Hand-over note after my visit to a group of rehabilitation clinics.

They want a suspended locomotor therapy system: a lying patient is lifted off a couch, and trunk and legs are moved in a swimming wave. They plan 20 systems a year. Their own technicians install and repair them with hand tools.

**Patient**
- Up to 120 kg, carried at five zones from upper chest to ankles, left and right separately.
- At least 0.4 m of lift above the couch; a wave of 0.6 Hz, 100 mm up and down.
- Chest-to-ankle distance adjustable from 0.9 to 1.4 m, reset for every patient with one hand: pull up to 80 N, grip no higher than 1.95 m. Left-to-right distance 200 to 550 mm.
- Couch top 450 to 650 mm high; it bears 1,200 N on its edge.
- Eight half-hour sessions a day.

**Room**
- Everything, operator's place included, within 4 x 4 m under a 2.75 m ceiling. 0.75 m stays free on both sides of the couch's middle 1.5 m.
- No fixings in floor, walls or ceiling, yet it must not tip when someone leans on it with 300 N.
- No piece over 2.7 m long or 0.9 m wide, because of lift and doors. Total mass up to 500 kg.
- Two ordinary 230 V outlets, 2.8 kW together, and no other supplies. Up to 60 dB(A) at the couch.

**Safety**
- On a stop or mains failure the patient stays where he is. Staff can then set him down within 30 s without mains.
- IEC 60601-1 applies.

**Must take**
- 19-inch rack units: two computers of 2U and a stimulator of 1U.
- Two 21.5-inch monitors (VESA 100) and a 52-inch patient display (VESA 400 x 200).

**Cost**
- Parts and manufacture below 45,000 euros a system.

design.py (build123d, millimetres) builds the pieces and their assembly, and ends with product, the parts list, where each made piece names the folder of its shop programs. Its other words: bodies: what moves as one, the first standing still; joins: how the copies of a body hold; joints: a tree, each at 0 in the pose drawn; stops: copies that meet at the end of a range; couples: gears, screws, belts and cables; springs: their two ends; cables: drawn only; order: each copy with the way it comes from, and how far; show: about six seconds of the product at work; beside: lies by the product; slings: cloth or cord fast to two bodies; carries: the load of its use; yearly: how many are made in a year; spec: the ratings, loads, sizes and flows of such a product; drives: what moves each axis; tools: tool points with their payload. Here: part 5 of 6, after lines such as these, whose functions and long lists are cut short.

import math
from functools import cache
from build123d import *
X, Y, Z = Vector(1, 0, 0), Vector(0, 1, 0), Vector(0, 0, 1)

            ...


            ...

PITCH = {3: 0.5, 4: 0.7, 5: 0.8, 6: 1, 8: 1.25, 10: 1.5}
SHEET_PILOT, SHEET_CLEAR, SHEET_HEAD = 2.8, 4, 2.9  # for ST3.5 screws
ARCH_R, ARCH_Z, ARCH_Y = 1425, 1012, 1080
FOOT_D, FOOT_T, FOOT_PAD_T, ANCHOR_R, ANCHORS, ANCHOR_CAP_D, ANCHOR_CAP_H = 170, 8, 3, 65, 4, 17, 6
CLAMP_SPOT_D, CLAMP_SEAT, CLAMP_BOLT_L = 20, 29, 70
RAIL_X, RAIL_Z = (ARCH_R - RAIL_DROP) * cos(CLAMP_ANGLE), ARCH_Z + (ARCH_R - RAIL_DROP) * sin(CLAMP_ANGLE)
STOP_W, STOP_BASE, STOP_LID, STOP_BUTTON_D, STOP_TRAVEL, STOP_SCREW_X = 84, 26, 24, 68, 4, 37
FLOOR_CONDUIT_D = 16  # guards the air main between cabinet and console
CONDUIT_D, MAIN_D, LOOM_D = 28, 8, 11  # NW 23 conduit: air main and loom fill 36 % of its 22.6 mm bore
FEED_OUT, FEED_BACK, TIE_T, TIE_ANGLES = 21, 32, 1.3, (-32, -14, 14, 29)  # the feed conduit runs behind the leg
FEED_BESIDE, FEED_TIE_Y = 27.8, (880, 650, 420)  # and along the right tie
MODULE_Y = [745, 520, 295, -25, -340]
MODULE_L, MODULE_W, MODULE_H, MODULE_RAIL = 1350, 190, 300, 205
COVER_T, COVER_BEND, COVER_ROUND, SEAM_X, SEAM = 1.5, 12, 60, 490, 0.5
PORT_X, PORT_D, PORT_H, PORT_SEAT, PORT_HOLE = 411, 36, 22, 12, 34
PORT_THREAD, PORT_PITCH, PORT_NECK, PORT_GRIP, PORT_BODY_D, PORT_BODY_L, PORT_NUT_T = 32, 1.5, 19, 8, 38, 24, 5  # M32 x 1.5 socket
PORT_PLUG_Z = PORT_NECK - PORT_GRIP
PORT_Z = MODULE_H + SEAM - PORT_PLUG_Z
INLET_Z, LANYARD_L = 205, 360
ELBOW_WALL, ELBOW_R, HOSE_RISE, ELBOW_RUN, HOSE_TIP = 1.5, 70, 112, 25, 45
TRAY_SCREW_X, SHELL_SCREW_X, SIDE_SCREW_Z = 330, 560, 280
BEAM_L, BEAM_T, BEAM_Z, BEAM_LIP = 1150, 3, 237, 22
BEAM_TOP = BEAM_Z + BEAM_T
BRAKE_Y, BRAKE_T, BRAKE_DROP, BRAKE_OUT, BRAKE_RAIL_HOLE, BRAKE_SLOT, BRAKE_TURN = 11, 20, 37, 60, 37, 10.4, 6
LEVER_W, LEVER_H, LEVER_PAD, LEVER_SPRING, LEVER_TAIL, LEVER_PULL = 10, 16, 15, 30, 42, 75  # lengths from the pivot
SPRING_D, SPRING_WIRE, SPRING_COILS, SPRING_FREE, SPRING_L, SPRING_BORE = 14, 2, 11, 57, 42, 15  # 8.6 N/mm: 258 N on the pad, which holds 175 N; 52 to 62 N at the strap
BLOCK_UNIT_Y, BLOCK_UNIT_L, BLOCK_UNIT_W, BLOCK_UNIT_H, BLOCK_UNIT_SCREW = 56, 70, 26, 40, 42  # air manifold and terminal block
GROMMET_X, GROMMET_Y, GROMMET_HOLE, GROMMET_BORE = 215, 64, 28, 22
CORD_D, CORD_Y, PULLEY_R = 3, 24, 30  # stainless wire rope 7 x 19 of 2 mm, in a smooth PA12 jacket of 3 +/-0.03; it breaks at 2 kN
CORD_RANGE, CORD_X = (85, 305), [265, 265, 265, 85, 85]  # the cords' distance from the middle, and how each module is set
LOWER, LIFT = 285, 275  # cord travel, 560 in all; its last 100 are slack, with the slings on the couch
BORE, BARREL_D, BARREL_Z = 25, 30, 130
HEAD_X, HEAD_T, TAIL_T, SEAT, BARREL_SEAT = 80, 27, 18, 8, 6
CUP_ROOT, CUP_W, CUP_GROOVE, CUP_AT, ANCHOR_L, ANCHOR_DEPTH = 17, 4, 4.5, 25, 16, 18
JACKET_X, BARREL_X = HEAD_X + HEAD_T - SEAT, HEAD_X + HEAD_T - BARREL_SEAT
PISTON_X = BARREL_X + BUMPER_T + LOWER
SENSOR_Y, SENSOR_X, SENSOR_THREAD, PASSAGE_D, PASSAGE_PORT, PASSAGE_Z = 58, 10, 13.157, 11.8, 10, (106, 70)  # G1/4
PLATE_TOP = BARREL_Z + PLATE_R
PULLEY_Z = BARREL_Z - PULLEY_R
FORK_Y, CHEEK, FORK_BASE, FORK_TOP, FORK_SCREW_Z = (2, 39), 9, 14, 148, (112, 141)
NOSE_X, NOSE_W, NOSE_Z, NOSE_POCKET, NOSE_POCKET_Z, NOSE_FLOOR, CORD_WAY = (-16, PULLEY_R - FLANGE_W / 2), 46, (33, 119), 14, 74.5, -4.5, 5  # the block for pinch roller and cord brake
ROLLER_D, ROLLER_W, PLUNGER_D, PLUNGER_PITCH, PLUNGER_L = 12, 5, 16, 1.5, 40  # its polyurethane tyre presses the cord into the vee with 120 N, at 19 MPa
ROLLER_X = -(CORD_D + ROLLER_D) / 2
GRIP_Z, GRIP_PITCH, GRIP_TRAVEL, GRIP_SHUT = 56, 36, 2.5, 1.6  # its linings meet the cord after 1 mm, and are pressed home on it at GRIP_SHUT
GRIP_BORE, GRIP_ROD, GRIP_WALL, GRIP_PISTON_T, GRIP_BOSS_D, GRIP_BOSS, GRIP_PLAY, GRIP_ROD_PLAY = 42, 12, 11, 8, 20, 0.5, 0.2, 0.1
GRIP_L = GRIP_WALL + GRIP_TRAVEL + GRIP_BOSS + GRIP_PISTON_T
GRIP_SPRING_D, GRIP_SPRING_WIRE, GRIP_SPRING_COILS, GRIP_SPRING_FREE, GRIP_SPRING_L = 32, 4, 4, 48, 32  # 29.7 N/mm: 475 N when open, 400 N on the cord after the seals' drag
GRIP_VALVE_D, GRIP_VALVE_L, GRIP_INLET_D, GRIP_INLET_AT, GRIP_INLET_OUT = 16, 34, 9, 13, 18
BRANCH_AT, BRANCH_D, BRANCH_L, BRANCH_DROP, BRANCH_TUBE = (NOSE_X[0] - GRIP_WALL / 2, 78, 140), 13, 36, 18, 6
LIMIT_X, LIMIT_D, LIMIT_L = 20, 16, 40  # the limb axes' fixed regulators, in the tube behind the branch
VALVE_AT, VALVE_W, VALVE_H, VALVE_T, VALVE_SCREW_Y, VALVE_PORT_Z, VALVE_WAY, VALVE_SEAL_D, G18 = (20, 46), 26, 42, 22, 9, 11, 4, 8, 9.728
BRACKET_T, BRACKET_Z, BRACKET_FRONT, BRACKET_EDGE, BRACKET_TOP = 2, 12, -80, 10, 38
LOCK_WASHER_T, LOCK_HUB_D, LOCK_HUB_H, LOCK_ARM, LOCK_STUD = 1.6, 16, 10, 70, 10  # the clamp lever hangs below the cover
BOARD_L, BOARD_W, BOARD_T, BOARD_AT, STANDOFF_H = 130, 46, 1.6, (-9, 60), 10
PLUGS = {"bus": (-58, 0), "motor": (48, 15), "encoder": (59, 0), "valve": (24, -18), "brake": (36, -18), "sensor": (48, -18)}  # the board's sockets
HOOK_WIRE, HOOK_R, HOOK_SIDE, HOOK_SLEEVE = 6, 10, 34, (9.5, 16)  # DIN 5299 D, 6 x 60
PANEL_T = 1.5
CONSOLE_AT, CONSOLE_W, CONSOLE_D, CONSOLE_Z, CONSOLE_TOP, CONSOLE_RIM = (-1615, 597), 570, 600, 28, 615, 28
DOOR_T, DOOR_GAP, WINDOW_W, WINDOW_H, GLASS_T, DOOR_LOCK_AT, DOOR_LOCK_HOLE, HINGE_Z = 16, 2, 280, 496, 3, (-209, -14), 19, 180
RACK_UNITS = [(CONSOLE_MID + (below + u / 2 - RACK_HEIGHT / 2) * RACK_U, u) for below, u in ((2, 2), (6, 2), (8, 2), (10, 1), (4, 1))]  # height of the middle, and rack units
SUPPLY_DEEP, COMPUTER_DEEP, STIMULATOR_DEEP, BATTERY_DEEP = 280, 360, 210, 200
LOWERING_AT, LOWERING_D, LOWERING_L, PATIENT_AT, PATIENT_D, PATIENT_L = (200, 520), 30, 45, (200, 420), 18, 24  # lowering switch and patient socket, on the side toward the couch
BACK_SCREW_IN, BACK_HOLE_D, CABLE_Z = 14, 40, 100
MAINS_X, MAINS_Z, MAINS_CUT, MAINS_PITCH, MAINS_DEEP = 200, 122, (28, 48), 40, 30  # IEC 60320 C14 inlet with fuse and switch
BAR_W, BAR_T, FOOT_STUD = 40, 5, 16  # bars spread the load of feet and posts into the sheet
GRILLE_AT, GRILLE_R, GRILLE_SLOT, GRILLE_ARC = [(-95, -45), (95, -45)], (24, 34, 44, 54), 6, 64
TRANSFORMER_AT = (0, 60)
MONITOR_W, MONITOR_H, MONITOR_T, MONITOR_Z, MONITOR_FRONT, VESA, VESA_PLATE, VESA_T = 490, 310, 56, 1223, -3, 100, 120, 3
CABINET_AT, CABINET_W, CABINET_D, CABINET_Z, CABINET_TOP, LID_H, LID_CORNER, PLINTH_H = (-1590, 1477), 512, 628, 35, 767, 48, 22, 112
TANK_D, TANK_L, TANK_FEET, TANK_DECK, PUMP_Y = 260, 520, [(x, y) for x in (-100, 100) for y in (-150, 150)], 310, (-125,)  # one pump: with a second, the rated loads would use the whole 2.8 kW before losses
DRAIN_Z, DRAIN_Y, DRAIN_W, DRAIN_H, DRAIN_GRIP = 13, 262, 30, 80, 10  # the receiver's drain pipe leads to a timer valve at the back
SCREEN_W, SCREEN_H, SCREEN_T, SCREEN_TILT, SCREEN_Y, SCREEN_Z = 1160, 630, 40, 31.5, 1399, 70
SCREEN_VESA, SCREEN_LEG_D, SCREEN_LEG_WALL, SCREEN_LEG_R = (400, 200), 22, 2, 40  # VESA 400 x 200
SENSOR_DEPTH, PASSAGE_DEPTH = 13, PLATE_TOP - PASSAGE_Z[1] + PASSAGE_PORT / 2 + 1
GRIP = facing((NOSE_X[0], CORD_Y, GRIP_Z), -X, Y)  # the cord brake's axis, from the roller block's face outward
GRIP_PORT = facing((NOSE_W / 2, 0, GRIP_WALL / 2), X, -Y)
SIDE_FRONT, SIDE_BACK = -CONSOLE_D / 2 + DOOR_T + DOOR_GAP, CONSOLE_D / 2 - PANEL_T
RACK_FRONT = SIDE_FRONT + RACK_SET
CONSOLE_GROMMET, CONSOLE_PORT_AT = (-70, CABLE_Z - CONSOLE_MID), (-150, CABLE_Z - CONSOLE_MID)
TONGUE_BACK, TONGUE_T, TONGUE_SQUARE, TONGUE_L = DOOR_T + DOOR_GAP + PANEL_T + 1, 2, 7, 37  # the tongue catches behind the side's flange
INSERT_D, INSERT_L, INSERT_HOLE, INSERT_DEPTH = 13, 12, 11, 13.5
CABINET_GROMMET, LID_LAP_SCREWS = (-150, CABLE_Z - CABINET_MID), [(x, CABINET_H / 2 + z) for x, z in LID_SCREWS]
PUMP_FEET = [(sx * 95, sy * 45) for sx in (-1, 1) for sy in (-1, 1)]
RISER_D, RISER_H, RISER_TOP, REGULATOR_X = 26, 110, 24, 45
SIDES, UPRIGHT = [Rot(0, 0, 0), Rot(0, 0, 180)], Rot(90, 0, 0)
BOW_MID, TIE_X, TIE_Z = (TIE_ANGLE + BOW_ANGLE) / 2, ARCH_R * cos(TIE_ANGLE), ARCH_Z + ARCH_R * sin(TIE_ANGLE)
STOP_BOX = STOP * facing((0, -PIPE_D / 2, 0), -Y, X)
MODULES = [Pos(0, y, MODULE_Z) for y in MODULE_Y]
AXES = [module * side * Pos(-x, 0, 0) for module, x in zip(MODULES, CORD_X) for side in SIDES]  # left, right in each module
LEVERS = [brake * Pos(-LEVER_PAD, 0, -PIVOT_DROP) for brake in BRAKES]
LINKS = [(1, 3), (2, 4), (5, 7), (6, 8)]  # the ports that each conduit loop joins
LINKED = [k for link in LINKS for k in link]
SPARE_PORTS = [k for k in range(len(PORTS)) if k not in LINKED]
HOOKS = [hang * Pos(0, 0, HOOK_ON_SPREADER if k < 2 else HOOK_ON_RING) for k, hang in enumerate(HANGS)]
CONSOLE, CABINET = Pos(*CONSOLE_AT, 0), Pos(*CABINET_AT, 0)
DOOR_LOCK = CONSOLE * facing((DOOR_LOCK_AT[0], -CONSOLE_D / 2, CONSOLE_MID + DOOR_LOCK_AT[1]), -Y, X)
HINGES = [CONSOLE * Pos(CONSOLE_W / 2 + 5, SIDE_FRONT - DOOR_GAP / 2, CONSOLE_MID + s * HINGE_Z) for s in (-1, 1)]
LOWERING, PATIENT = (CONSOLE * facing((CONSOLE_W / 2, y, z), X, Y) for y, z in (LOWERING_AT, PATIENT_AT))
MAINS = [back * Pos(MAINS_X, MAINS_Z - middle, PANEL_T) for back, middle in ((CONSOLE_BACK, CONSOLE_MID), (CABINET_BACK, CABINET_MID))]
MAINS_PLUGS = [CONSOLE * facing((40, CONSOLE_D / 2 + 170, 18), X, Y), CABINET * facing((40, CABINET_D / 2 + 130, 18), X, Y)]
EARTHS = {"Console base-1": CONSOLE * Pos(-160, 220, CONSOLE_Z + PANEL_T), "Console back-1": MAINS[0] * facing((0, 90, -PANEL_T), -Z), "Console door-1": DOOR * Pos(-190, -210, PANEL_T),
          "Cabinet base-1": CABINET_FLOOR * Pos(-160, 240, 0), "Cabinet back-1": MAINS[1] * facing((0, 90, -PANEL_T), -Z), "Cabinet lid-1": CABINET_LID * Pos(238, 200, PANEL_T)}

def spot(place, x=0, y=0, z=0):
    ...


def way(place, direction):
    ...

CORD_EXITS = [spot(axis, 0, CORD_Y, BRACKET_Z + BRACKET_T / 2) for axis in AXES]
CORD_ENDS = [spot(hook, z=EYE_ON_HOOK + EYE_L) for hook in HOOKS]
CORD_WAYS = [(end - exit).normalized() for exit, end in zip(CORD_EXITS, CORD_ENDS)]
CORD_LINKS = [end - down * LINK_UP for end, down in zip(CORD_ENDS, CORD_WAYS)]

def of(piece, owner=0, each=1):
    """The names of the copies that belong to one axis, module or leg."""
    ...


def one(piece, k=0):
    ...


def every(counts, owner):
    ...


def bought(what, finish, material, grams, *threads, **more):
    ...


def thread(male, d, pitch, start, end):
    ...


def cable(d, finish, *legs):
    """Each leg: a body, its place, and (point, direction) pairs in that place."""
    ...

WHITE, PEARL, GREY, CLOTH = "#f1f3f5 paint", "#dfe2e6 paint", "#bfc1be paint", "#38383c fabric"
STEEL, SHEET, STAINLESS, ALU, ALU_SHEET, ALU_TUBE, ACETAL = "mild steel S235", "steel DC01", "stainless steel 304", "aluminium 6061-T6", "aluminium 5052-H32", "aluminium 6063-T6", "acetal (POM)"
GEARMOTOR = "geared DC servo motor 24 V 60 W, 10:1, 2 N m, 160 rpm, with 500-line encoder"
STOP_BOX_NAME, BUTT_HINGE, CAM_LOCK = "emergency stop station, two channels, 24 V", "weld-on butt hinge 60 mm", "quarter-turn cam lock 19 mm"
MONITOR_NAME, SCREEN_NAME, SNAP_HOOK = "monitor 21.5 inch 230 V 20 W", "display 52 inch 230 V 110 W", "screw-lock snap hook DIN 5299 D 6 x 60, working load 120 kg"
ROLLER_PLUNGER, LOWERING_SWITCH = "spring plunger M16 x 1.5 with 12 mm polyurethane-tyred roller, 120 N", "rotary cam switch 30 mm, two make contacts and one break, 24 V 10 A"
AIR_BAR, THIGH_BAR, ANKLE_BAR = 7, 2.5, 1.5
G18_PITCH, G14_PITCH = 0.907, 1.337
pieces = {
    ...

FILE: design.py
    "Stop lid": bought(STOP_BOX_NAME, "#d8c400 plastic", "PC", 90),
    "Stop button": bought(STOP_BOX_NAME, "#d01414 plastic", "PC", 50),
    "Conduit tie": bought("cable tie 4.8 x 300", "white plastic", "PA6", 2, flexible=True),
    "Feed tie": bought("cable tie 4.8 x 200", "white plastic", "PA6", 1, flexible=True),
    "Rail cap": bought("push-on rubber end cap 35", "white plastic", "rubber EPDM", 12),
    "Bow sleeve": bought("slit foam rubber pipe sleeve for 3/4 inch pipe, 13 mm wall", "black rubber", "rubber EPDM", 43),
    "Anchor cap": bought("rubber hole plug 11", "white plastic", "rubber EPDM", 2),
    "Strap eyelet": bought("eyelet 8 x 16", "nickel", "brass", 1.5, set=True),
    "Ball bushing": bought("linear ball bushing LM35UU, 35 x 52 x 70, sealed", "steel", "steel", 425),
    "Bushing circlip": bought("circlip DIN 471 52 x 2", "blackened steel", "spring steel", 10, flexible=True),
    **dict.fromkeys(("Pull buckle", "Sling buckle", "Cuff buckle"), bought("three-bar buckle for 25 mm webbing, 5 kN", "stainless steel", STAINLESS, 14)),
    "Air manifold": bought("push-in air manifold, 8 mm main, two 6 mm branches", "#2f62b0 plastic", "PBT-GF30", 70),
    "Main plug": bought("blanking plug for 8 mm push-in fittings", "#2f62b0 plastic", "PBT-GF30", 2),
    "Terminal block": bought("distribution block 24 V 57 A with two self-resetting 5 A fuses, and logic, hold, lowering and CAN terminals", "#d9772b plastic", "PA6", 80),
    "Bus terminator": bought("CAN terminating plug, 120 ohm", "black plastic", "PA6", 3),
    "Beam grommet": bought("grommet 28 / 22", "black rubber", "rubber EPDM", 3),
    "Panel grommet": bought("grommet 40 / 34", "black rubber", "rubber EPDM", 3),
    "Slot grommet": bought("oblong grommet 200 x 28", "black rubber", "rubber EPDM", 14),
    "Top plug": bought("blanking plug 44", "black plastic", "LDPE", 6),
    "Inlet plug": bought("blanking plug 32.5", "#dfe2e6 plastic", "LDPE", 3),
    "Port cap": bought("domed blanking plug 34", "#cdd1d6 plastic", "LDPE", 6),
    "Port": bought("keyed hybrid socket M32 x 1.5: two 40 A and ten 5 A contacts, self-closing air coupling 8 mm", "grey plastic", "PA6-GF30", 45, thread(True, PORT_THREAD, PORT_PITCH, (0, 0, 0), (0, 0, PORT_NECK))),
    "Port plug": bought("keyed hybrid plug M32 x 1.5 for 28 mm conduit", "#cdd1d6 plastic", "PA6-GF30", 25, thread(False, PORT_THREAD, PORT_PITCH, (0, 0, 0), (0, 0, PORT_GRIP))),
    "Port nut": bought("locknut M32 x 1.5", "grey plastic", "PA6", 3, thread(False, PORT_THREAD, PORT_PITCH, (0, 0, 0), (0, 0, PORT_NUT_T))),
    "Coupling": bought("rubber conduit sleeve 28", "#cdd1d6 plastic", "rubber EPDM", 6),
    "Leg plug": bought("rubber tube plug 22 x 2", "black rubber", "rubber EPDM", 2),
    "Piston cup": bought("piston cup seal 25 x 17 x 4", "black rubber", "rubber NBR", 1),
    "Cord seal": bought("spring-energised PTFE rod seal 3 x 6, for dry running", "white plastic", "PTFE", 0.1),
    "Cord anchor": bought("swage stud terminal M8 for 2 / 3 mm jacketed wire rope", "stainless steel", STAINLESS, 6, thread(True, 8, 1.25, (0, 0, 0), (0, 0, ANCHOR_L))),
    "Gearmotor": bought(GEARMOTOR, "blackened steel", "steel", 420),
    "Motor shaft": bought(GEARMOTOR, "steel", "steel", 18),
    "Valve": bought("solenoid valve 3/3, closed centre, G1/8, 24 V 2 x 3 W", "#30343a plastic", "aluminium", 140,
                    *[thread(False, G18, G18_PITCH, (-VALVE_T / 2, VALVE_W / 2, s * VALVE_PORT_Z), (-VALVE_T / 2, VALVE_W / 2 - 8, s * VALVE_PORT_Z)) for s in (-1, 1)]),
    "Check valve": bought("push-in check valve G1/8 for 6 mm tube, 0.7 mm orifice", "nickel", "brass", 18, thread(True, G18, G18_PITCH, (0, 0, 0), (0, 0, -6))),
    "Silencer": bought("sintered silencer G1/8, 1 mm orifice", "brass", "brass", 10, thread(True, G18, G18_PITCH, (0, 0, 0), (0, 0, -6))),
    "Cord brake valve": bought("banjo solenoid valve 3/2, normally closed, M5, for 4 mm tube, 24 V 2 W", "#30343a plastic", "aluminium", 40, thread(True, 5, PITCH[5], (0, 0, 0), (0, 0, -4.5))),
    "Branch fitting": bought("push-in tee, 6 mm run and 4 mm outlet", "#2f62b0 plastic", "PBT-GF30", 7),
    "Thigh regulator": bought(f"preset in-line air regulator for 6 mm tube, relieving, sealed at {THIGH_BAR} bar", "nickel", "brass", 25),
    "Ankle regulator": bought(f"preset in-line air regulator for 6 mm tube, relieving, sealed at {ANKLE_BAR} bar", "nickel", "brass", 25),
    "Roller plunger": bought(ROLLER_PLUNGER, "blackened steel", "steel", 42, thread(True, PLUNGER_D, PLUNGER_PITCH, (0, 0, -PLUNGER_L), (0, 0, 1))),
    "Pinch roller": bought(ROLLER_PLUNGER, "#d9a23a plastic", "TPE", 2),
    "Lock lever": bought("flat clamp lever M6 x 10", "#cdd1d6 paint", "zinc", 40, thread(True, 6, PITCH[6], (0, 0, 0), (0, 0, -LOCK_STUD))),
    "Pressure sensor": bought("pressure sensor 10 bar G1/4 with captive seal, 5 V", "stainless steel", STAINLESS, 45, thread(True, SENSOR_THREAD, G14_PITCH, (0, 0, 0), (0, 0, -11))),
    "Cord eye": bought("swage eye terminal for 2 / 3 mm jacketed wire rope", "stainless steel", STAINLESS, 4),
    "Cord link": bought("swageless screw coupling for 2 / 3 mm jacketed wire rope", "stainless steel", STAINLESS, 16),
    "Snap hook": bought(SNAP_HOOK, "stainless steel", "stainless steel 316", 21),
    "Hook gate": bought(SNAP_HOOK, "stainless steel", "stainless steel 316", 9),
    "Sling ring": bought("triangle ring 25 x 4", "stainless steel", STAINLESS, 11),
    "Door glass": bought("toughened glass 3 mm, brown tint", "#24100a plastic", "glass", 1150),
    "Door lock": bought(CAM_LOCK, "chrome", "zinc", 60, thread(True, DOOR_LOCK_HOLE, 1, (0, 0, 0), (0, 0, -14))),
    "Door knob": bought(CAM_LOCK, "#b9bcbe paint", "zinc", 60, thread(False, 5, 0.8, (0, 0, 0.3 - TONGUE_BACK - TONGUE_T), (0, 0, 11 - TONGUE_BACK - TONGUE_T))),
    "Door tongue": bought("cam tongue 30 mm", "zinc steel", "steel", 8),
    "Door lock nut": bought("locknut M19 x 1", "zinc steel", "steel", 4, thread(False, DOOR_LOCK_HOLE, 1, (0, 0, 0), (0, 0, 4))),
    "Hinge leaf": bought(BUTT_HINGE, GREY, "steel", 32),
    "Door leaf": bought(BUTT_HINGE, GREY, "steel", 24),
    "Console foot": bought("machine foot M8, 42 mm", "grey plastic", "PA6", 40, thread(True, 8, 1.25, (0, 0, 0), (0, 0, FOOT_STUD))),
    "Cabinet foot": bought("machine foot M8, 38 mm", "black plastic", "PA6", 40, thread(True, 8, 1.25, (0, 0, 0), (0, 0, FOOT_STUD))),
    "Lowering switch": bought(LOWERING_SWITCH, "black plastic", "PA6 V0", 70, thread(True, LOWERING_D, 1.5, (0, 0, 0), (0, 0, -12))),
    "Lowering knob": bought(LOWERING_SWITCH, "#d01414 plastic", "PA6", 15),
    "Lowering battery": bought("backup unit 1U 24 V 2 Ah, NiMH, with charger, 5 A fuse and state contact", "#2a2c30 paint", "steel", 2200),
    "Main check valve": bought("push-in check valve for 8 mm tube", "#2f62b0 plastic", "PBT-GF30", 14),
    "Lowering switch nut": bought("locknut M30 x 1.5", "grey plastic", "PA6", 3, thread(False, LOWERING_D, 1.5, (0, 0, 0), (0, 0, 5))),
    "Patient socket": bought("touch-proof patient socket M18 x 1, ten poles", "grey plastic", "PPSU", 12, thread(True, PATIENT_D, 1, (0, 0, 0), (0, 0, -12))),
    "Patient socket nut": bought("locknut M18 x 1", "grey plastic", "PA6", 1, thread(False, PATIENT_D, 1, (0, 0, 0), (0, 0, 4))),
    "Power supply": bought("medical rack supply 230 V to 24 V 1000 W, with two-channel safety relay on its 40 A drive and 5 A hold outputs, 27 V shunt regulator and 2 A logic output", "#2a2c30 paint", "steel", 5500),
    "Computer": bought("rack computer 2U 230 V 250 W with CAN interface and switchable 120 ohm terminator", "#2a2c30 paint", "steel", 6500),
    "Stimulator": bought("five-channel stimulator 1U 24 V 10 W, type BF outputs", "#2a2c30 paint", "steel", 2500),
    "Transformer": bought("enclosed isolating transformer 230 V 2000 VA with thermal fuse", "#4a4d52 paint", "steel", 15000),
    "Mains inlet": bought("mains inlet C14 with two-pole switch and two 10 A fuses", "black plastic", "PA6 V0", 35),
    "Mains plug": bought("mains cord set 230 V 10 A, CEE 7/7 plug", "#cdd1d6 plastic", "PVC", 60),
    "Earth stud": bought("weld stud M5 x 12", "copper", "steel", 2, thread(True, 5, 0.8, (0, 0, 1), (0, 0, 12))),
    "Desk insert": bought("screw-in wood insert M8 x 12", "zinc steel", "zinc", 7, thread(True, INSERT_D, -2.5, (0, 0, 0), (0, 0, INSERT_L)), thread(False, 8, 1.25, (0, 0, 0), (0, 0, INSERT_L))),
    "Monitor": bought(MONITOR_NAME, "black plastic", "ABS", 1300, *[thread(False, 4, 0.7, (sx * VESA / 2, sy * VESA / 2, -MONITOR_T), (sx * VESA / 2, sy * VESA / 2, 12 - MONITOR_T)) for sx in (-1, 1) for sy in (-1, 1)]),
    "Monitor panel": bought(MONITOR_NAME, "#6c6e6e plastic", "glass", 1400),
    "Screen": bought(SCREEN_NAME, "black plastic", "ABS", 5000, *[thread(False, 6, 1, (sx * SCREEN_VESA[0] / 2, sy * SCREEN_VESA[1] / 2, -SCREEN_T), (sx * SCREEN_VESA[0] / 2, sy * SCREEN_VESA[1] / 2, 12 - SCREEN_T))
                                                                  for sx in (-1, 1) for sy in (-1, 1)]),
    "Screen panel": bought(SCREEN_NAME, "#35a9c0 plastic", "glass", 8000),
    "Keyboard": bought("wireless keyboard", "black plastic", "ABS", 300),
    "Mouse": bought("wireless mouse", "#8d8f92 plastic", "ABS", 90),
    "Air tank": bought("air receiver 24 l, 10 bar, with inlet check valve and G1/4 drain pipe", "#2f62b0 paint", "steel", 13000,
                       *[thread(False, SENSOR_THREAD, G14_PITCH, (s * RISER_D / 2, 0, TANK_DECK + RISER_H), (s * 4, 0, TANK_DECK + RISER_H)) for s in (-1, 1)],
                       thread(False, SENSOR_THREAD, G14_PITCH, (0, 0, TANK_DECK + RISER_H + RISER_TOP), (0, 0, TANK_DECK + RISER_H + RISER_TOP - SENSOR_DEPTH)),
                       thread(True, SENSOR_THREAD, G14_PITCH, (0, DRAIN_Y - 2, DRAIN_Z), (0, DRAIN_Y + DRAIN_GRIP, DRAIN_Z))),
    "Drain valve": bought("timer drain valve G1/4, 230 V 8 W", "black plastic", "brass", 280, thread(False, SENSOR_THREAD, G14_PITCH, (0, 0, 0), (0, DRAIN_GRIP + 2, 0))),
    "Drain bottle": bought("condensate bottle 1 l", "white plastic", "HDPE", 70),
    "Pressure switch": bought("pressure switch G1/4, 7.2 to 8 bar, 230 V 16 A", "black plastic", "PA6 V0", 250, thread(True, SENSOR_THREAD, G14_PITCH, (REGULATOR_X - RISER_D / 2, 0, 0), (REGULATOR_X - 5, 0, 0))),
    "Relief valve": bought("safety relief valve G1/4, 9 bar", "brass", "brass", 40, thread(True, SENSOR_THREAD, G14_PITCH, (0, 0, 0), (0, 0, -10))),
    "Pump": bought("oil-free piston compressor 230 V 550 W, 50 l/min, 8 bar, with unloader valve and thermal cut-out", "aluminium", "aluminium", 8500, *[thread(True, 6, 1, (x, y, 0), (x, y, -12)) for x, y in PUMP_FEET]),
    "Filter regulator": bought("filter regulator G1/4, 5 micron, with automatic drain, locked at 7 bar", "#30343a plastic", "aluminium", 300, thread(True, SENSOR_THREAD, G14_PITCH, (RISER_D / 2 - REGULATOR_X, 0, 0), (5 - REGULATOR_X, 0, 0))),
    "Fan": bought("fan 120 mm 230 V 15 W", "black plastic", "PBT-GF30", 200),
}

# What moves as one: copies of each piece in one module, and in one axis
MODULE_PARTS = {"Crossbeam": 1, "Slide block": 2, "Floating bush": 2, "Bushing carrier": 2, "Ball bushing": 2, "Bushing circlip": 4, "Carrier dowel": 4, "Block screw": 10, "Brake housing": 1, "Lever pin": 1, "Brake spring": 1,
                "Air manifold": 1, "Terminal block": 1, "Unit screw": 4, "Beam grommet": 2, "Cover tray": 1, "Cover end": 2, "Cover top": 1, "Cover angle": 4, "End screw": 8, "Top screw": 6, "Side screw": 16}
BRAKE_PARTS = {"Brake lever": 1, "Brake pad": 1, "Strap pin": 1, "Pull strap": 1, "Pull buckle": 1, "Strap eyelet": 2}
PORT_PARTS = {"Port bracket": 1, "Port screw": 2, "Port": 1, "Port nut": 1, "Port plug": 1, "Elbow": 1, "Coupling": 1}
MECHANISM_PARTS = {"Cylinder head": 1, "Tail cap": 1, "Tail hanger": 1, "Hanger screw": 1, "Barrel": 1, "Jacket": 2, "Head ring": 2, "Tail ring": 2, "Barrel ring": 1, "Tie rod": 2, "Rod nut": 2, "Bumper": 2, "Gland": 1,
                   "Stopper": 1, "Stem ring": 1, "Cord seal": 1, "Valve seal": 1, "Rod washer": 2, "Fairlead clip": 1, "Lock washer": 1,
                   "Fork": 1, "Fork screw": 2, "Bearing outer": 2, "Cord keeper": 1, "Gearmotor": 1, "Motor screw": 4, "Valve": 1, "Valve screw": 2, "Check valve": 1, "Silencer": 1, "Pressure sensor": 1,
                   "Roller block": 1, "Roller block dowel": 2, "Roller block screw": 2, "Roller plunger": 1, "Plunger nut": 1, "Branch fitting": 1,
                   "Cord brake cylinder": 1, "Cord brake spring": 1, "Spring pot": 1, "Cord brake screw": 4, "Cord brake valve": 1,
                   "Guide bracket": 1, "Bracket screw": 2, "Fairlead": 1, "Lock nut": 1, "Lock lever": 1, "Standoff": 4, "Axis board": 1, "Board screw": 4, "Slider": 2, "Slider screw": 2}
PULLEY_PARTS = {"Pulley": 1, "Pulley lining": 1, "Hub screw": 1, "Motor shaft": 1, "Bearing inner": 2}
PISTON_PARTS = {"Piston": 1, "Piston cup": 1, "Cord anchor": 1}
GRIP_PARTS = {"Cord brake piston": 1, "Brake rod ring": 1, "Brake piston ring": 1, "Cord brake shoe": 1}
REGULATORS = [[]] * 6 + [[one(name, k)] for name in ("Thigh regulator", "Ankle regulator") for k in range(2)]  # of each axis
ZONES = ["upper chest", "lower chest", "pelvis", "thigh", "ankle"]
AXIS_NAMES = [f"{side} {zone}" for zone in ZONES for side in ("left", "right")]
INLET, OUTLET = len(LINKED), len(LINKED) + 1  # the feed's sockets, on the first module and on the console

bodies = {"frame": [], "stop button": ["Stop button-1"], "door": ["Console door-1", "Door glass-1", "Door lock-1", "Door lock nut-1", *of("Door leaf", 0, 2), "Earth stud-3", "Earth nut-3"],
          "door knob": ["Door knob-1", "Door tongue-1", "Tongue screw-1"], "lowering knob": ["Lowering knob-1"]}
joins, joints, stops, couples, drives, springs, cables, tools = [], [], [], [], [], [], [], []


def linked_ports(m):
    """The numbers of a module's sockets."""
    return [i for i, k in enumerate(LINKED) if k // 2 == m]


def snapped_in(m):
    """The plugs in the top of a module's cover."""
    return of("Top plug", m, 4) + [one("Port cap", i) for i, k in enumerate(SPARE_PORTS) if k // 2 == m] + [one("Inlet plug", m - 1)] * (m > 0)


# A module slides until it meets a clamp's bolts, or the clamp levers of the neighbours that it has pushed there.
# Lanyards draw the next module along before the conduit loop comes taut; here the others wait at the rail's ends
PACKED = MODULE_W + LOCK_WASHER_T + LOCK_HUB_H
TRAVELS = [[CLAMP_BOLT_L - CLAMP_SEAT - ARCH_Y + MODULE_W / 2 + (len(ZONES) - 1 - m) * PACKED - y, ARCH_Y - CLAMP_SEAT - 8 - MODULE_W / 2 - m * PACKED - y] for m, y in enumerate(MODULE_Y)]

for m, (zone, at) in enumerate(zip(ZONES, MODULES)):
    module, brake = f"{zone} module", f"{zone} brake"
    bodies[module] = every(MODULE_PARTS, m) + snapped_in(m) + [name for i in linked_ports(m) for name in every(PORT_PARTS, i)]
    bodies[brake] = every(BRAKE_PARTS, m)
    joins += [[bush, block, "press"] for bush, block in zip(of("Floating bush", m, 2), of("Slide block", m, 2))]
    for k in (2 * m, 2 * m + 1):
        joins += [[clip, one("Ball bushing", k), "snap"] for clip in of("Bushing circlip", k, 2)] + [[dowel, one("Bushing carrier", k), "press"] for dowel in of("Carrier dowel", k, 2)]
    joins += [[name, one("Cover top", m), "snap"] for name in snapped_in(m)] + [[name, one("Crossbeam", m), "snap"] for name in of("Beam grommet", m, 2)]
    joins += [[one(a, m), one(b, m), how] for a, b, how in (("Brake pad", "Brake lever", "glue"), ("Lever pin", "Brake housing", "press"), ("Strap pin", "Brake lever", "press"),
                                                            ("Pull strap", "Strap pin", "tie"), ("Pull buckle", "Pull strap", "clamp"))]
    joins += [[eyelet, one("Pull strap", m), "stake"] for eyelet in of("Strap eyelet", m, 2)]
    for i in linked_ports(m):
        joins += [[one("Elbow", i), one("Port plug", i), "glue"], [one("Elbow", i), one("Coupling", i), "press"]]
    released = {f"{other} brake": BRAKE_TURN for other in ZONES}
    parked = {f"{other} module": TRAVELS[k][k < m] for k, other in enumerate(ZONES) if k != m}
    joints += [{"name": module, "type": "slide", "on": "frame", "moves": module, "at": list(spot(at, -RAIL_X, 0, MODULE_RAIL)), "axis": list(Y), "range": TRAVELS[m], "after": {**released, **parked},
                "holds_by": [one("Brake pad", m), "Rail-1"]},
               {"name": brake, "type": "hinge", "on": module, "moves": brake, "at": list(LEVERS[m].position), "axis": list(Y), "range": [0, BRAKE_TURN]}]
    stops += [{"joint": brake, "at": BRAKE_TURN, "between": [one("Brake lever", m), one("Brake housing", m)]}]
    springs += [{"copy": one("Brake spring", m), "from": [module, list(spot(LEVERS[m], -LEVER_SPRING, 0, LEVER_H / 2 + SPRING_L))], "to": [brake, list(spot(LEVERS[m], -LEVER_SPRING, 0, LEVER_H / 2))]}]
bodies[f"{ZONES[0]} module"] += [one(name, INLET) for name in ("Port", "Port nut", "Port plug")]
bodies[f"{ZONES[-1]} module"] += ["Main plug-1", "Bus terminator-1"]
joins += [["Main plug-1", one("Air manifold", len(ZONES) - 1), "press"], ["Bus terminator-1", one("Terminal block", len(ZONES) - 1), "press"]]

CORD_PER_DEGREE = math.radians(PULLEY_R)
SEAL_DRAG = 12
PISTON_NEWTONS = [round(bar / 10 * math.pi * (BORE**2 - CORD_D**2) / 4 - SEAL_DRAG) for bar in (AIR_BAR, AIR_BAR, AIR_BAR, THIGH_BAR, ANKLE_BAR)]  # 327 N on the trunk, 109 N on a thigh, 61 N on an ankle
GRIP_NEWTONS = round(AIR_BAR / 10 * math.pi * (GRIP_BORE**2 - GRIP_ROD**2) / 4)  # against the spring's 475 N: the brake is clear from 3.9 bar
PAYLOAD_KG = [16, 16, 18, 7, 3]  # on each cord, for a patient of 120 kg
MOTOR_NM = [(2, 2.9)] * 3 + [(1.05, 1.05)] * 2  # rated and peak: on the trunk at 2.5 A and 3.6 A, on a leg at its limit of 1.3 A
SLINGS = [["Sling strap-1", "Sling strap-2"], ["Sling strap-3"], ["Sling strap-4"]]
PADS = [["Chest pad-1", "Head strap-1", "Head band-1", "Brow strap-1"], ["Belt pad-1"], ["Belt pad-2"]]
BUCKLES = [of("Sling buckle", 0, 4), of("Sling buckle", 2, 2), of("Sling buckle", 3, 2)]  # of each trunk sling, from the left

for k, (name, at) in enumerate(zip(AXIS_NAMES, AXES)):
    m, (mechanism, pulley, roller, piston, grip, sling) = k // 2, (f"{name} {part}" for part in ("mechanism", "pulley", "roller", "piston", "cord brake", "cord"))
    bar = one("Spreader", k) if k < 2 else one("Sling ring", k - 2)
    linings, lift = of("Cord brake lining", k, 2), PISTON_NEWTONS[m]
    bodies |= {mechanism: every(MECHANISM_PARTS, k) + linings[:1] + REGULATORS[k], pulley: every(PULLEY_PARTS, k), piston: every(PISTON_PARTS, k), roller: [one("Pinch roller", k)],
               grip: every(GRIP_PARTS, k) + linings[1:], sling: [one(part, k) for part in ("Snap hook", "Hook gate", "Cord eye", "Cord link")]}
    joins += [[lining, one(seat, k), "glue"] for lining, seat in zip(linings, ("Roller block", "Cord brake shoe"))]
    joins += [[one("Cord keeper", k), one("Fork", k), "press"], [one("Pulley lining", k), one("Pulley", k), "overmould"], [one("Cord eye", k), one("Snap hook", k), "linked"]]
    joins += [[dowel, one("Fork", k), "press"] for dowel in of("Roller block dowel", k, 2)]
    joins += [[part, one("Guide bracket", k), "press"] for part in [one("Lock nut", k), *of("Standoff", k, 4)]] + [[part, one("Barrel", k), "press"] for part in of("Bumper", k, 2)]
    joins += [[ring, one(plate, k), "press"] for kind, plate in (("Head ring", "Cylinder head"), ("Tail ring", "Tail cap")) for ring in of(kind, k, 2)]  # squeezed between spigot and tube; the air keeps them home
    joints += [{"name": mechanism, "type": "slide", "on": f"{ZONES[m]} module", "moves": mechanism, "at": list(spot(at, HEAD_X + HEAD_T / 2, CORD_Y, BEAM_TOP)), "axis": list(way(at, -X)),
                "range": [x - CORD_X[m] for x in CORD_RANGE], "holds_by": [one("Lock washer", k), one("Cover tray", m)]},
               {"name": pulley, "type": "hinge", "on": mechanism, "moves": pulley, "at": list(spot(at, PULLEY_R, CORD_Y, PULLEY_Z)), "axis": list(way(at, -Y)), "range": [-LIFT / CORD_PER_DEGREE, LOWER / CORD_PER_DEGREE]},
               {"name": roller, "type": "hinge", "on": mechanism, "moves": roller, "at": list(spot(at, ROLLER_X, CORD_Y, PULLEY_Z)), "axis": list(way(at, Y))},
               {"name": grip, "type": "slide", "on": mechanism, "moves": grip, "at": list(spot(at * GRIP)), "axis": list(way(at, X)), "range": [0, GRIP_TRAVEL]},
               {"name": piston, "type": "slide", "on": mechanism, "moves": piston, "at": list(spot(at, PISTON_X, CORD_Y, BARREL_Z)), "axis": list(way(at, -X)), "range": [-LIFT, LOWER]},
               {"name": sling, "type": "cord", "on": mechanism, "moves": sling, "at": list(CORD_EXITS[k]), "axis": list(-Z), "range": [-LIFT, LOWER]}]
    if m < len(SLINGS) and k % 2 == 0:  # a trunk sling swings in its left hook, and folds between its two rings
        bodies[f"{ZONES[m]} sling"] = [bar, *SLINGS[m], *PADS[m], *BUCKLES[m]]
        joints += [{"name": f"{ZONES[m]} sling", "type": "ball", "on": sling, "moves": f"{ZONES[m]} sling", "at": list(spot(HOOKS[k], z=HOOK_WIRE / 2)), "axis": list(way(HOOKS[k], Z)), "slack": True}]
        joins += [[strap, bar, "tie"] for strap in SLINGS[m]] + [[PADS[m][0], strap, "sew"] for strap in SLINGS[m]]  # each end is passed round its bar and made fast in its buckle
        joins += [[buckle, strap, "clamp"] for buckle, strap in zip(BUCKLES[m], 2 * SLINGS[m])]
    else:
        cuff = [one(part, k - 6) for part in ("Cuff strap", "Cuff", "Cuff buckle")] * (m >= len(SLINGS))
        bodies[sling] += [bar, *cuff]
        joins += [[bar, one("Snap hook", k), "linked"]] + ([[cuff[0], bar, "tie"], [cuff[1], cuff[0], "sew"], [cuff[2], cuff[0], "clamp"]] if cuff else [])  # the ring swings in its hook, the strap lies loose in its ring
    stops += [{"joint": piston, "at": end, "between": [one("Piston", k), bumper]} for end, bumper in zip((LOWER, -LIFT), of("Bumper", k, 2))]
    stops += [{"joint": grip, "at": end, "between": [one("Cord brake piston", k), one(stop, k)]} for end, stop in ((0, "Spring pot"), (GRIP_TRAVEL, "Cord brake cylinder"))]
    springs += [{"copy": one("Cord brake spring", k), "from": [mechanism, list(spot(at * GRIP, z=GRIP_L + GRIP_SPRING_L))], "to": [grip, list(spot(at * GRIP, z=GRIP_L))]}]
    # The air on the piston carries the weight; the motor only rocks the cord.
    # The cord isn't fast to the pulley: the pinch roller presses it into the vee, which grips 105 N even of a slack cord, more than the motor's peak; its creep is left out of the ratio
    couples += [{"follows": sling, "drive": piston, "ratio": 1, "cable": True},
                {"follows": pulley, "drive": piston, "ratio": 1 / CORD_PER_DEGREE, "cable": True}]
    drives += [{"joint": pulley, "by": [one("Gearmotor", k), one("Motor shaft", k)], "rated": MOTOR_NM[m][0], "peak": MOTOR_NM[m][1], "speed": 960, "brake": True},
               {"joint": piston, "by": [one("Barrel", k), one("Piston", k)], "rated": lift, "peak": lift, "speed": 500, "brake": True},
               {"joint": grip, "by": [one("Cord brake cylinder", k), one("Cord brake piston", k)], "rated": GRIP_NEWTONS, "peak": GRIP_NEWTONS, "speed": 100}]
    tools += [{"on": one("Snap hook", k), "at": list(HOOKS[k].position), "payload_kg": PAYLOAD_KG[m]}]

joins += [["Head strap-1", "Sling strap-1", "sew"], ["Head band-1", "Head strap-1", "sew"], ["Brow strap-1", "Head band-1", "sew"]]
for k in range(4):  # MIG welds, dressed before coating
    joins += [[one("Foot stub", k), one("Leg", k), "weld"], [one("Foot plate", k), one("Foot stub", k), "weld"], [one("Foot gusset", k), one("Foot plate", k), "weld"], [one("Foot gusset", k), one("Foot stub", k), "weld"],
              [one("Foot pad", k), one("Foot plate", k), "glue"], [one("Rail cap", k), one("Rail", k % 2), "press"], [one("Conduit tie", k), "Leg-1", "tie"], [one("Leg plug", k), one("Screen leg", k // 2), "press"],
              [one("Couch stub", k), one("Couch arc", k // 2), "weld"], [one("Couch foot", k), one("Couch stub", k), "weld"], [one("Couch strut", k), one("Couch arc", k // 2), "weld"],
              [one("Couch strut", k), one("Couch rail", k // 2), "weld"], [one("Couch cross bar", k % 2), one("Couch arc", k // 2), "weld"], [one("Couch tie", k // 2), one("Couch cross bar", k % 2), "weld"],
              [one("Couch end bar", k % 2), one("Couch rail", k // 2), "weld"]]
    joins += [[one("Clamp half", k), one("Rail", 1 - k % 2), "clamp"]] + [[sleeve, one("Leg", k), "weld"] for sleeve in of("Crush sleeve", k, 2)]
    joins += [[cap, one("Foot plate", k), "press"] for cap in of("Anchor cap", k, ANCHORS)]
for k in range(2):
    joins += [[end, one("Tie" if i < 2 else "Bow", k), "weld"] for i, end in enumerate(of("Brace end", k, 4))] + [[one("Bow", k), one("Tie", k), "weld"]]
    joins += [[sleeve, one("Bow", k), "press"] for sleeve in of("Bow sleeve", k, 2)]
    joins += [[("Console left side-1", "Console right side-1")[k], part, "weld"] for part in ("Console base-1", "Console top-1")]
    joins += [[one("Cabinet side", k), part, "weld"] for part in ("Cabinet base-1", "Cabinet front-1", "Cabinet plinth-1")] + [[one("Side lining", k), one("Cabinet side", k), "glue"]]
    joins += [[one(bar, k), sheet, "weld"] for bar, sheet in (("Console bar", "Console base-1"), ("Post bar", "Console top-1"), ("Cabinet bar", "Cabinet base-1"))]
    joins += [[one("Rack rail", k), ("Console left side-1", "Console right side-1")[k], "weld"]]
    joins += [[one("Hinge leaf", k), "Console right side-1", "weld"], [one("Door leaf", k), "Console door-1", "weld"], [one("Stand arm", k), one("Stand base", k), "weld"], [one("VESA plate", k), one("Stand arm", k), "weld"],
              [one("Keyboard", k), "Desk-1", "rests"], [one("Mouse", k), "Desk-1", "rests"]]
joins += [["Couch foam-1", "Couch board-1", "glue"], ["Couch cover-1", "Couch foam-1", "glue"], ["Door glass-1", "Console door-1", "glue"], ["Front lining-1", "Cabinet front-1", "glue"], ["Lid lining-1", "Cabinet lid-1", "glue"],
          ["Stop strap-1", "Leg-1", "clamp"], ["Panel grommet-1", "Console back-1", "snap"], ["Panel grommet-2", "Cabinet back-1", "snap"], ["Slot grommet-1", "Console top-1", "snap"],
          *[[one("Earth stud", k), sheet, "weld"] for k, sheet in enumerate(EARTHS)], *[[name, "Tie-1", "tie"] for name in of("Feed tie", 0, len(FEED_TIE_Y))]]
joints += [{"name": "stop button", "type": "slide", "on": "frame", "moves": "stop button", "at": list(spot(STOP_BOX, z=STOP_BASE + STOP_LID)), "axis": list(Y), "range": [0, STOP_TRAVEL], "holds_by": ["Stop button-1", "Stop lid-1"]},
           {"name": "door", "type": "hinge", "on": "frame", "moves": "door", "at": list(HINGES[0].position), "axis": list(Z), "range": [0, 207], "after": {"door knob": -90}},
           {"name": "door knob", "type": "hinge", "on": "door", "moves": "door knob", "at": list(DOOR_LOCK.position), "axis": list(-Y), "range": [-90, 0], "holds_by": ["Door knob-1", "Door lock-1"]},
           {"name": "lowering knob", "type": "hinge", "on": "frame", "moves": "lowering knob", "at": list(LOWERING.position), "axis": list(X), "range": [0, 90], "holds_by": ["Lowering knob-1", "Lowering switch-1"]}]

# Electrics and air
# 230 V, 7.3 A: cord > fused inlet and switch > isolating transformer > supply, computers, monitors, screen and two fans.
# 230 V, 2.5 A: the cabinet's own cord > fused inlet and switch > fan, drain valve, and pressure switch > pump. Each inlet earths its base, and each base its back and its door or lid.
# 24 V drive rail, 29 A peak, fused 40 A: rack supply > safety relay > loom (2 x 6 mm2, four cores of 1 mm2 and a CAN pair) up the head right leg > 57 A terminal block of each module > 5 A fuse > axis board.
#   A shunt regulator behind the relay and a suppressor diode on each board take what a driven motor feeds back.
# 24 V hold rail, 2.3 A, fused 5 A: rack supply > contacts of its own in the safety relay > loom > each board's motor relay, cord brake valve, fill and vent coils. No motor can feed it.
# 24 V logic rail, 2 A, not switched: rack supply > loom > axis boards, so that the encoders count on through a stop. Each session starts by zeroing the empty cords at their upper bumpers.
# 24 V, 0.4 A, behind the safety relay: rack supply > stimulator > patient socket on the console's side, which takes the electrode leads.
# 24 V lowering pair, 2.1 A, fused 5 A: battery, which the rack supply charges > both poles of the lowering switch > loom > diodes on each board > cord brake valve and vent coil.
# CAN, ISO 11898-2: first computer > loom > terminal block of each module > axis boards. The line has 120 ohm at each end: in that computer's interface, and in the plug at the last block's free end.
# On each axis board: DRV8874 bridge (limited to 1.3 A; a resistor in the trunk axes' loom plugs raises this to 3.6 A) and current sensor > relay > motor lead; switches with freewheel diodes > fill and vent coils, 0.13 A each, and > relay and cord brake valve, 0.1 A;
#   5 V > encoder lead and pressure sensor lead; the controller reads the hold rail.
# The stop button's two contacts open the safety relay, which cuts the drive rail and the hold rail; a mains failure or a dead board does the same to its axes. The valves shut, each relay
#   takes its motor off the bridge and shorts it, and each cord brake is vented and shut by its spring. So it is, too, when the air main fails. The board also shuts it on a cord that runs faster than 0.6 m/s.
# A shut brake holds 565 N (rubber on the dry jacket, friction 0.5; 340 N at 0.3) against 177 N of patient or 327 N of piston.
# A cord that loses its load stays in the grip of pinch roller and pulley and has to drive the motor: 1.3 m/s at most on the live rail, 0.45 m/s with the motor shorted.
# Air, 7 bar: pump > receiver > regulator > conduit on the floor > main check valve > 8 mm main in the conduits > manifold of each module > 6 mm tube > cord brake valve,
#   and (on a limb through its fixed regulator) > check valve > valve > reservoir, jacket and barrel. No cylinder can empty into the main.
# Lowering without mains: a quarter turn of the red knob opens the safety relay and puts the battery on the lowering pair. The air that the main check valve keeps opens the cord brakes,
#   each cylinder vents through its own silencer, and the patient sinks against the shorted motors at 0.1 m/s at most. Turning it back stops him. It also empties the cylinders for service.
# No two of a board's sockets are alike: Mini-Fit for the loom, VH for the motor, PH for the encoder, and XH of four, three and two ways for valve, pressure sensor and cord brake.
BLACK, BLUE, PALE, HERE = "black rubber", "#3d7fd6 plastic", "#cdd1d6 plastic", Pos(0, 0, 0)
BOARD_TOP = BRACKET_Z + STANDOFF_H + BOARD_T
SOCKETS = {name: (BOARD_AT[0] + x, BOARD_AT[1] + y, BOARD_TOP) for name, (x, y) in PLUGS.items()}
UNIT_END, BRANCH_OUT = BLOCK_UNIT_L / 2 + 3, Vector(BRANCH_AT) - Z * BRANCH_DROP
GRIP_INLET, GRIP_COIL = spot(GRIP * GRIP_PORT, GRIP_INLET_OUT, 0, GRIP_INLET_AT), spot(GRIP * GRIP_PORT, z=GRIP_VALVE_L - 8) + X * GRIP_VALVE_D / 2


def over(socket, height):
    return (*SOCKETS[socket][:2], height)

for k, (name, at) in enumerate(zip(AXIS_NAMES, AXES)):
    module, mechanism, side, s = f"{ZONES[k // 2]} module", f"{name} mechanism", MODULES[k // 2] * SIDES[k % 2], 1 - 2 * (k % 2)
    turn = [((PULLEY_R * (1 - sin(a)), CORD_Y, PULLEY_Z + PULLEY_R * cos(a)), (-cos(a), 0, -sin(a))) for a in (0, 45, 90)]
    cables += [cable(CORD_D, "#b4b6b8 plastic", (f"{name} piston", at, ((PISTON_X + 4, CORD_Y, BARREL_Z), -X)),
                     (mechanism, at, ((BARREL_X, CORD_Y, BARREL_Z), -X), turn[0]), (f"{name} pulley", at, turn[1]), (mechanism, at, turn[2]),
                     (mechanism, at, ((0, CORD_Y, NOSE_Z[0]), -Z)), (mechanism, HERE, (CORD_EXITS[k], CORD_WAYS[k])),
                     (f"{name} cord", HERE, (CORD_LINKS[k], CORD_WAYS[k]), (CORD_ENDS[k], CORD_WAYS[k]))),  # the cord runs over the pulley and doesn't go round with it
               cable(4, BLACK, (mechanism, at, ((PULLEY_R, SOCKETS["motor"][1], PULLEY_Z - 22.5), -Z), (SOCKETS["motor"], -Z))),
               cable(3, BLACK, (mechanism, at, ((PULLEY_R - 8, FORK_Y[1] + 48, PULLEY_Z - 14), (-0.5, 0, -0.87)), (over("encoder", 45), -Z), (SOCKETS["encoder"], -Z))),
               cable(3, BLACK, (mechanism, at, ((HEAD_X - VALVE_T - 30, VALVE_AT[0], VALVE_AT[1] + VALVE_PORT_Z), -X), ((SOCKETS["valve"][0], VALVE_AT[0] + 11, 56), (0, 1, -0.15)), (over("valve", 42), -Z), (SOCKETS["valve"], -Z))),
               cable(3, BLACK, (mechanism, at, (GRIP_COIL, X), ((12, 56, 54), (1, -1, -0.2)), (over("brake", 36), -Z), (SOCKETS["brake"], -Z))),
               cable(4, BLUE, (mechanism, at, (BRANCH_OUT, -Z), (GRIP_INLET, -Z))),
               cable(3, BLACK, (mechanism, at, ((HEAD_X + SENSOR_X, SENSOR_Y, PLATE_TOP + 28), Z), ((HEAD_X + SENSOR_X - 14, SENSOR_Y, PLATE_TOP + 42), -X), ((HEAD_X + SENSOR_X - 28, SENSOR_Y, PLATE_TOP + 28), -Z),
                                ((HEAD_X - 19, 52, 86), -Z), ((46, 47, 58), (-1, -0.3, -1)), (over("sensor", 36), -Z), (SOCKETS["sensor"], -Z)))]
    # Loom and air tube hang in a slack loop ahead of the pulley.
    for d, finish, dy, unit, tail in ((6, BLACK, -4, -s, [((-110, SOCKETS["bus"][1], 84), X), (over("bus", 50), -Z), (SOCKETS["bus"], -Z)]),
                                      (BRANCH_TUBE, BLUE, 4, s, [((-100, 76, 124), (1, 0, 0.4)), ((BRANCH_AT[0] - BRANCH_L / 2 - 4, *BRANCH_AT[1:]), X), ((LIMIT_X + LIMIT_L / 2 + 1, *BRANCH_AT[1:]), X), ((HEAD_X - VALVE_T / 2, 79, 100), -Z), ((HEAD_X - VALVE_T / 2, 79, 83), -Z), ((HEAD_X - VALVE_T / 2, VALVE_AT[0] + VALVE_W / 2 + 24, VALVE_AT[1] + VALVE_PORT_Z), -Y)])):
        y = GROMMET_Y + dy
        cables += [cable(d, finish, (module, side, ((-UNIT_END, unit * BLOCK_UNIT_Y, BEAM_TOP + 18), -X), ((-GROMMET_X + 36, y, BEAM_TOP + 25), -X), ((-GROMMET_X, y, BEAM_Z - 4), -Z), ((-GROMMET_X - 30, y, BEAM_Z - 34), -X),
                                     ((-420, y, BEAM_Z - 40), -X), ((-470, y, BEAM_Z - 90), -Z)), (mechanism, at, *tail))]


def backward(points):
    return [(point, -Vector(direction)) for point, direction in points[::-1]]


LINES = [(MAIN_D, BLUE, 5.6, 1), (LOOM_D, BLACK, -4.2, -1)]  # air main and loom: how far off the conduit's middle they lie, and the side of their manifold or terminal block
MAIN_Z, SOCKET_SIDE, PLUG_TOP = BEAM_TOP + 32, PORT_BODY_D / 2, PORT_PLUG_Z + PORT_H

for a, b in LINKS:
    s, first, second, r = 1 if a % 2 else -1, a // 2, b // 2, (MODULE_Y[a // 2] - MODULE_Y[b // 2]) / 2
    mouth, z = s * (PORT_X - ELBOW_R - ELBOW_RUN), MODULE_H + HOSE_RISE
    for d, finish, dy, unit in ((CONDUIT_D, PALE, 0, 0), *LINES):
        rise = [((s * PORT_X, dy, PORT_Z + PORT_PLUG_Z), Z), ((s * PORT_X, dy, z - ELBOW_R), Z), ((s * (PORT_X - ELBOW_R), dy, z), -s * X)] if unit else []
        run = rise + [((mouth, dy, z), -s * X), ((s * (HOSE_TIP + r), dy, z), -s * X)]
        cables += [cable(d, finish, (f"{ZONES[first]} module", MODULES[first], *run, ((s * HOSE_TIP, -r, z + dy), -Y)), (f"{ZONES[second]} module", MODULES[second], *backward(run)))]
        cables += [cable(d, finish, (f"{ZONES[m]} module", MODULES[m], ((s * UNIT_END, unit * BLOCK_UNIT_Y, MAIN_Z), s * X), ((s * (PORT_X - SOCKET_SIDE), 6 * unit, PORT_Z - PORT_BODY_L / 2), s * X)))
                   for m in (first, second) if unit]
for m in range(len(ZONES) - 1):  # the lanyards, in the gaps between the modules
    gap, face = MODULE_Y[m] - MODULE_Y[m + 1] - MODULE_W, MODULE_W / 2 + SHEET_HEAD
    sag = math.sqrt(LANYARD_L**2 - gap**2) / 2 - 10
    middle, r = -(MODULE_W + gap) / 2, gap / 4
    bight = [((-TRAY_SCREW_X, middle + r * cos(a), SIDE_SCREW_Z - sag + r * (1 - sin(a))), (0, -sin(a), -cos(a))) for a in (5, 90, 175)]
    cables += [cable(2, "stainless steel", (f"{ZONES[m]} module", MODULES[m], ((-TRAY_SCREW_X, -face - 1, SIDE_SCREW_Z), -Z), *bight),
                     (f"{ZONES[m + 1]} module", MODULES[m + 1], ((-TRAY_SCREW_X, face + 1, SIDE_SCREW_Z), Z)))]

FEED_Y, FLOOR_X, FLOOR_Y = ARCH_Y + FEED_BACK, CONSOLE_AT[0] + 420, 2080
CONSOLE_REAR, CABINET_REAR = CONSOLE_AT[1] + CONSOLE_D / 2, CABINET_AT[1] + CABINET_D / 2


def up_leg(angle, out=FEED_OUT, back=FEED_BACK):
    return ((ARCH_R + out) * cos(angle), ARCH_Y + back, ARCH_Z + (ARCH_R + out) * sin(angle)), (-sin(angle), 0, cos(angle))


# The feed conduit runs from the console round the screen and up the head right leg; loom, air main and stop lead lie in it.
FEED_X, BESIDE_X, LOOP_X, FLOOR_Z = CONSOLE_AT[0] - CONSOLE_PORT_AT[0], TIE_X - FEED_BESIDE, MODULE_L / 2 + 125, CONDUIT_D / 2 + 0.5
FEED = [((FEED_X, CONSOLE_REAR - PANEL_T + PLUG_TOP, CABLE_Z), Y), ((FEED_X + 140, CONSOLE_REAR + 175, FLOOR_Z), (1, 0.3, 0)), ((FLOOR_X, CONSOLE_REAR + 340, FLOOR_Z), Y), ((FLOOR_X, FLOOR_Y - 200, FLOOR_Z), Y),
        ((FLOOR_X + 200, FLOOR_Y, FLOOR_Z), X), ((500, FLOOR_Y, FLOOR_Z), X), ((760, FLOOR_Y - 300, FLOOR_Z), -Y), ((760, FEED_Y + 260, FLOOR_Z), -Y), ((950, FEED_Y + 70, FLOOR_Z + 3), (1, -0.3, 0.05)),
        *[up_leg(a) for a in (-37, -32, -23, -14)]]
FEED_UPPER = [up_leg(0, 30, 46), *[up_leg(a) for a in (14, 22, 29)], up_leg(34, 30, 40), up_leg(42, 20, 44), up_leg(48, -25, 70), (up_leg(52.5, -52, 0)[0], (-0.3, -1, 0.3)),
              *[((BESIDE_X, y, TIE_Z), -Y) for y in FEED_TIE_Y], ((BESIDE_X - 30, FEED_TIE_Y[-1] - 150, TIE_Z - 80), (-0.3, 0, -1)), ((LOOP_X + 5, FEED_TIE_Y[-1], TIE_Z - 170), Y)]
FEED_LOOP = [((LOOP_X, -70, -40), (0, 1, 0.6)), ((LOOP_X, 0, INLET_Z - 93), Z)]  # slack for the first module's whole travel
cables += [cable(CONDUIT_D, PALE, ("frame", HERE, *FEED, *FEED_UPPER), ("upper chest module", MODULES[0], *FEED_LOOP, ((MODULE_L / 2 - COVER_T + PLUG_TOP, 0, INLET_Z), -X)))]


def aside(run, distance):
    """The same run, off the conduit's middle."""
    return [(Vector(point) + (Y if abs(Vector(direction).normalized().Z) > 0.6 else Z) * distance, direction) for point, direction in run]


def beside_lines(run):
    """The same run, beside loom and air main."""
    return [(point + (point - Vector(middle)).cross(Vector(direction)).normalized() * -8, direction) for (middle, _), (point, direction) in zip(run, aside(run, 1.5))]


FEED_FACE, INLET_FACE, INLET_X = CONSOLE_REAR - PANEL_T + PORT_PLUG_Z, MODULE_L / 2 - COVER_T + PORT_PLUG_Z, MODULE_L / 2 - COVER_T - PORT_BODY_L / 2
for (d, finish, dy, unit), lane, turn_at, turn_z in zip(LINES, (0, 12), (-150, -60), (MAIN_Z + 14, MAIN_Z)):
    # In the first module they pass the socket's bracket and turn round into the left ends of manifold and terminal block.
    beside, r, low = 52 - 7 * unit, (unit * BLOCK_UNIT_Y - lane) / 2, BEAM_TOP + 19
    cables += [cable(d, finish, ("frame", HERE, ((FEED_X, FEED_FACE, CABLE_Z + dy), Y), *aside(FEED + FEED_UPPER, dy)),
                     ("upper chest module", MODULES[0], *aside(FEED_LOOP, dy), ((INLET_FACE + PORT_H, dy, INLET_Z), -X), ((INLET_FACE, dy, INLET_Z), -X))),
               cable(d, finish, ("upper chest module", MODULES[0], ((INLET_X, -6 * unit, INLET_Z + SOCKET_SIDE), Z), ((INLET_X - 35, -6 * unit, low), -X), ((PORT_X + 60, beside, low), -X), ((PORT_X - 100, beside, low), -X),
                                 ((60, lane, turn_z), -X), ((turn_at, lane, turn_z), -X), ((turn_at - abs(r), lane + r, (turn_z + MAIN_Z) / 2), Y * r), ((turn_at, unit * BLOCK_UNIT_Y, MAIN_Z), X),
                                 ((-UNIT_END, unit * BLOCK_UNIT_Y, MAIN_Z), X)))]


def fixed(d, finish, place, *points):
    return cable(d, finish, ("frame", place, *points))


def through_grommet(x, z, y=CONSOLE_D / 2):
    return [((x, y - 30, z), Y), ((x, y + 25, z), Y)]


def from_inlet(k, x, y):
    return "frame", MAINS[k], ((x, y, -MAINS_DEEP), -Z)


def at_stud(sheet, direction=-Z):
    return "door" if "door" in sheet else "frame", EARTHS[sheet], ((0, 0, 12), direction)


def from_coil(x, y=45):
    return (x, TRANSFORMER_AT[1] + y, COIL_TOP), Z


SUPPLY_BACK, COMPUTER_BACK, STIMULATOR_BACK, BATTERY_BACK = (RACK_FRONT + deep for deep in (SUPPLY_DEEP, COMPUTER_DEEP, STIMULATOR_DEEP, BATTERY_DEEP))
FLOOR_RUN, OUTLET_Y, OUTLET_Z, LOWERING_X = CABINET_AT[0] + CABINET_W / 2 + 30, SIDE_BACK - PORT_BODY_L / 2, CABLE_Z + SOCKET_SIDE, CONSOLE_W / 2 - LOWERING_L
COIL_Y, COIL_TOP, CABINET_DECK = TRANSFORMER_AT[1] + 70, CONSOLE_Z + PANEL_T + 120, CABINET_Z + 2 * PANEL_T + TANK_DECK
SCREEN_LEADS_X, PORT_AT_X, DRAIN_X, SWITCH_Z = -CONSOLE_GROMMET[0], -CONSOLE_PORT_AT[0], -CABINET_GROMMET[0], CABINET_DECK + RISER_H + 15
SUPPLY_Z, FIRST_Z, SECOND_Z, STIMULATOR_Z, BATTERY_Z = (z for z, _ in RACK_UNITS)
EARTH, AIR_X, AIR_Z = "#8fbf1f plastic", FLOOR_X - 26, FLOOR_CONDUIT_D / 2 + 0.5
AIR_RUN = [((CABINET_AT[0] + DRAIN_X + 25, CABINET_REAR + 90, 70), (1, 1, -0.8)), ((FLOOR_RUN - 20, CABINET_REAR + 130, AIR_Z), X), ((AIR_X, CABINET_REAR, AIR_Z), -Y), ((AIR_X, CONSOLE_REAR + 350, AIR_Z), -Y),
           ((FEED_X + 60, CONSOLE_REAR + 220, AIR_Z), -X), ((CONSOLE_AT[0] + SCREEN_LEADS_X + 10, CONSOLE_REAR + 90, 85), (-0.3, -1, 0.7))]
cables += [
    # Mains cords and earths
    *[cable(8, PALE, ("frame", inlet, ((0, -13, -14), Z), ((0, -13, 40), Z)), ("frame", plug, ((0, 0, -30), Z), ((0, 0, 0), Z))) for inlet, plug in zip(MAINS, MAINS_PLUGS)],
    *[cable(3, EARTH, from_inlet(k, -5, -15), at_stud(f"{unit} base-1")) for k, unit in enumerate(("Console", "Cabinet"))],
    *[cable(3, EARTH, at_stud(f"{unit} base-1", Z), ("frame", place, ((-165, 245, 150), Z)), at_stud(f"{unit} back-1")) for unit, place in (("Console", CONSOLE), ("Cabinet", CABINET))],
    cable(3, EARTH, at_stud("Console base-1", Z), ("frame", CONSOLE, ((-100, 215, 60), X), ((170, 150, 50), -Y), ((170, -60, 50), -Y), ((20, -150, 50), -Y), ((150, -220, 80), X)), at_stud("Console door-1")),
    cable(3, EARTH, at_stud("Cabinet base-1", Z), ("frame", CABINET, ((-195, 255, 400), Z), ((-222, 205, CABINET_TOP), (-0.5, -0.2, 1))), at_stud("Cabinet lid-1")),
    # Console: inlet to transformer, and on to supply, computers and fans; loom to its socket; CAN, data and 24 V between the units; stimulator to patient socket
    cable(7, BLACK, from_inlet(0, 5, 10), ("frame", CONSOLE, ((-20, COIL_Y, 80), -Y))),
    *[fixed(7, BLACK, CONSOLE, from_coil(x), ((x, 190, z - 40), Z), ((x, y, z), -Y)) for x, y, z in ((-60, SUPPLY_BACK, SUPPLY_Z + 20), (-40, COMPUTER_BACK, FIRST_Z), (-20, COMPUTER_BACK, SECOND_Z))],
    *[fixed(5, BLACK, CONSOLE, from_coil(-72 - 3 * s), ((-100 + 6 * s, 215, 300), Z), ((x, 200, CONSOLE_TOP - 70), Z), ((x, 150, CONSOLE_TOP - 18), -Y), ((x, y + 60, CONSOLE_TOP - 18), -Y)) for s, (x, y) in zip((1, -1), GRILLE_AT)],
    fixed(LOOM_D, BLACK, CONSOLE, ((PORT_AT_X - 8, SUPPLY_BACK, SUPPLY_Z), Y), ((PORT_AT_X - 8, OUTLET_Y - 50, SUPPLY_Z), Y), ((PORT_AT_X - 8, OUTLET_Y, OUTLET_Z), -Z)),
    fixed(6, BLACK, CONSOLE, ((195, STIMULATOR_BACK, STIMULATOR_Z), Y), ((195, COMPUTER_BACK, STIMULATOR_Z), Y), ((205, 165, PATIENT_AT[1] + 60), -Z), ((CONSOLE_W / 2 - PATIENT_L, *PATIENT_AT), X)),
    *[fixed(5, BLACK, CONSOLE, ((x, COMPUTER_BACK, FIRST_Z), Y), ((x, 170, (FIRST_Z + z) / 2), Z * (z - FIRST_Z)), ((x, COMPUTER_BACK, z), -Y), ((x, y, z), -Y))
      for x, y, z in ((120, SUPPLY_BACK, SUPPLY_Z + 20), (170, STIMULATOR_BACK, STIMULATOR_Z))],
    fixed(5, BLACK, CONSOLE, ((145, COMPUTER_BACK, FIRST_Z), Y), ((145, 160, (FIRST_Z + SECOND_Z) / 2), Z), ((145, COMPUTER_BACK, SECOND_Z), -Y)),
    fixed(5, BLACK, CONSOLE, ((75, SUPPLY_BACK, SUPPLY_Z + 20), Y), ((75, 190, 330), Z), ((75, 190, 500), Z), ((75, COMPUTER_BACK, STIMULATOR_Z), -Y), ((75, STIMULATOR_BACK, STIMULATOR_Z), -Y)),
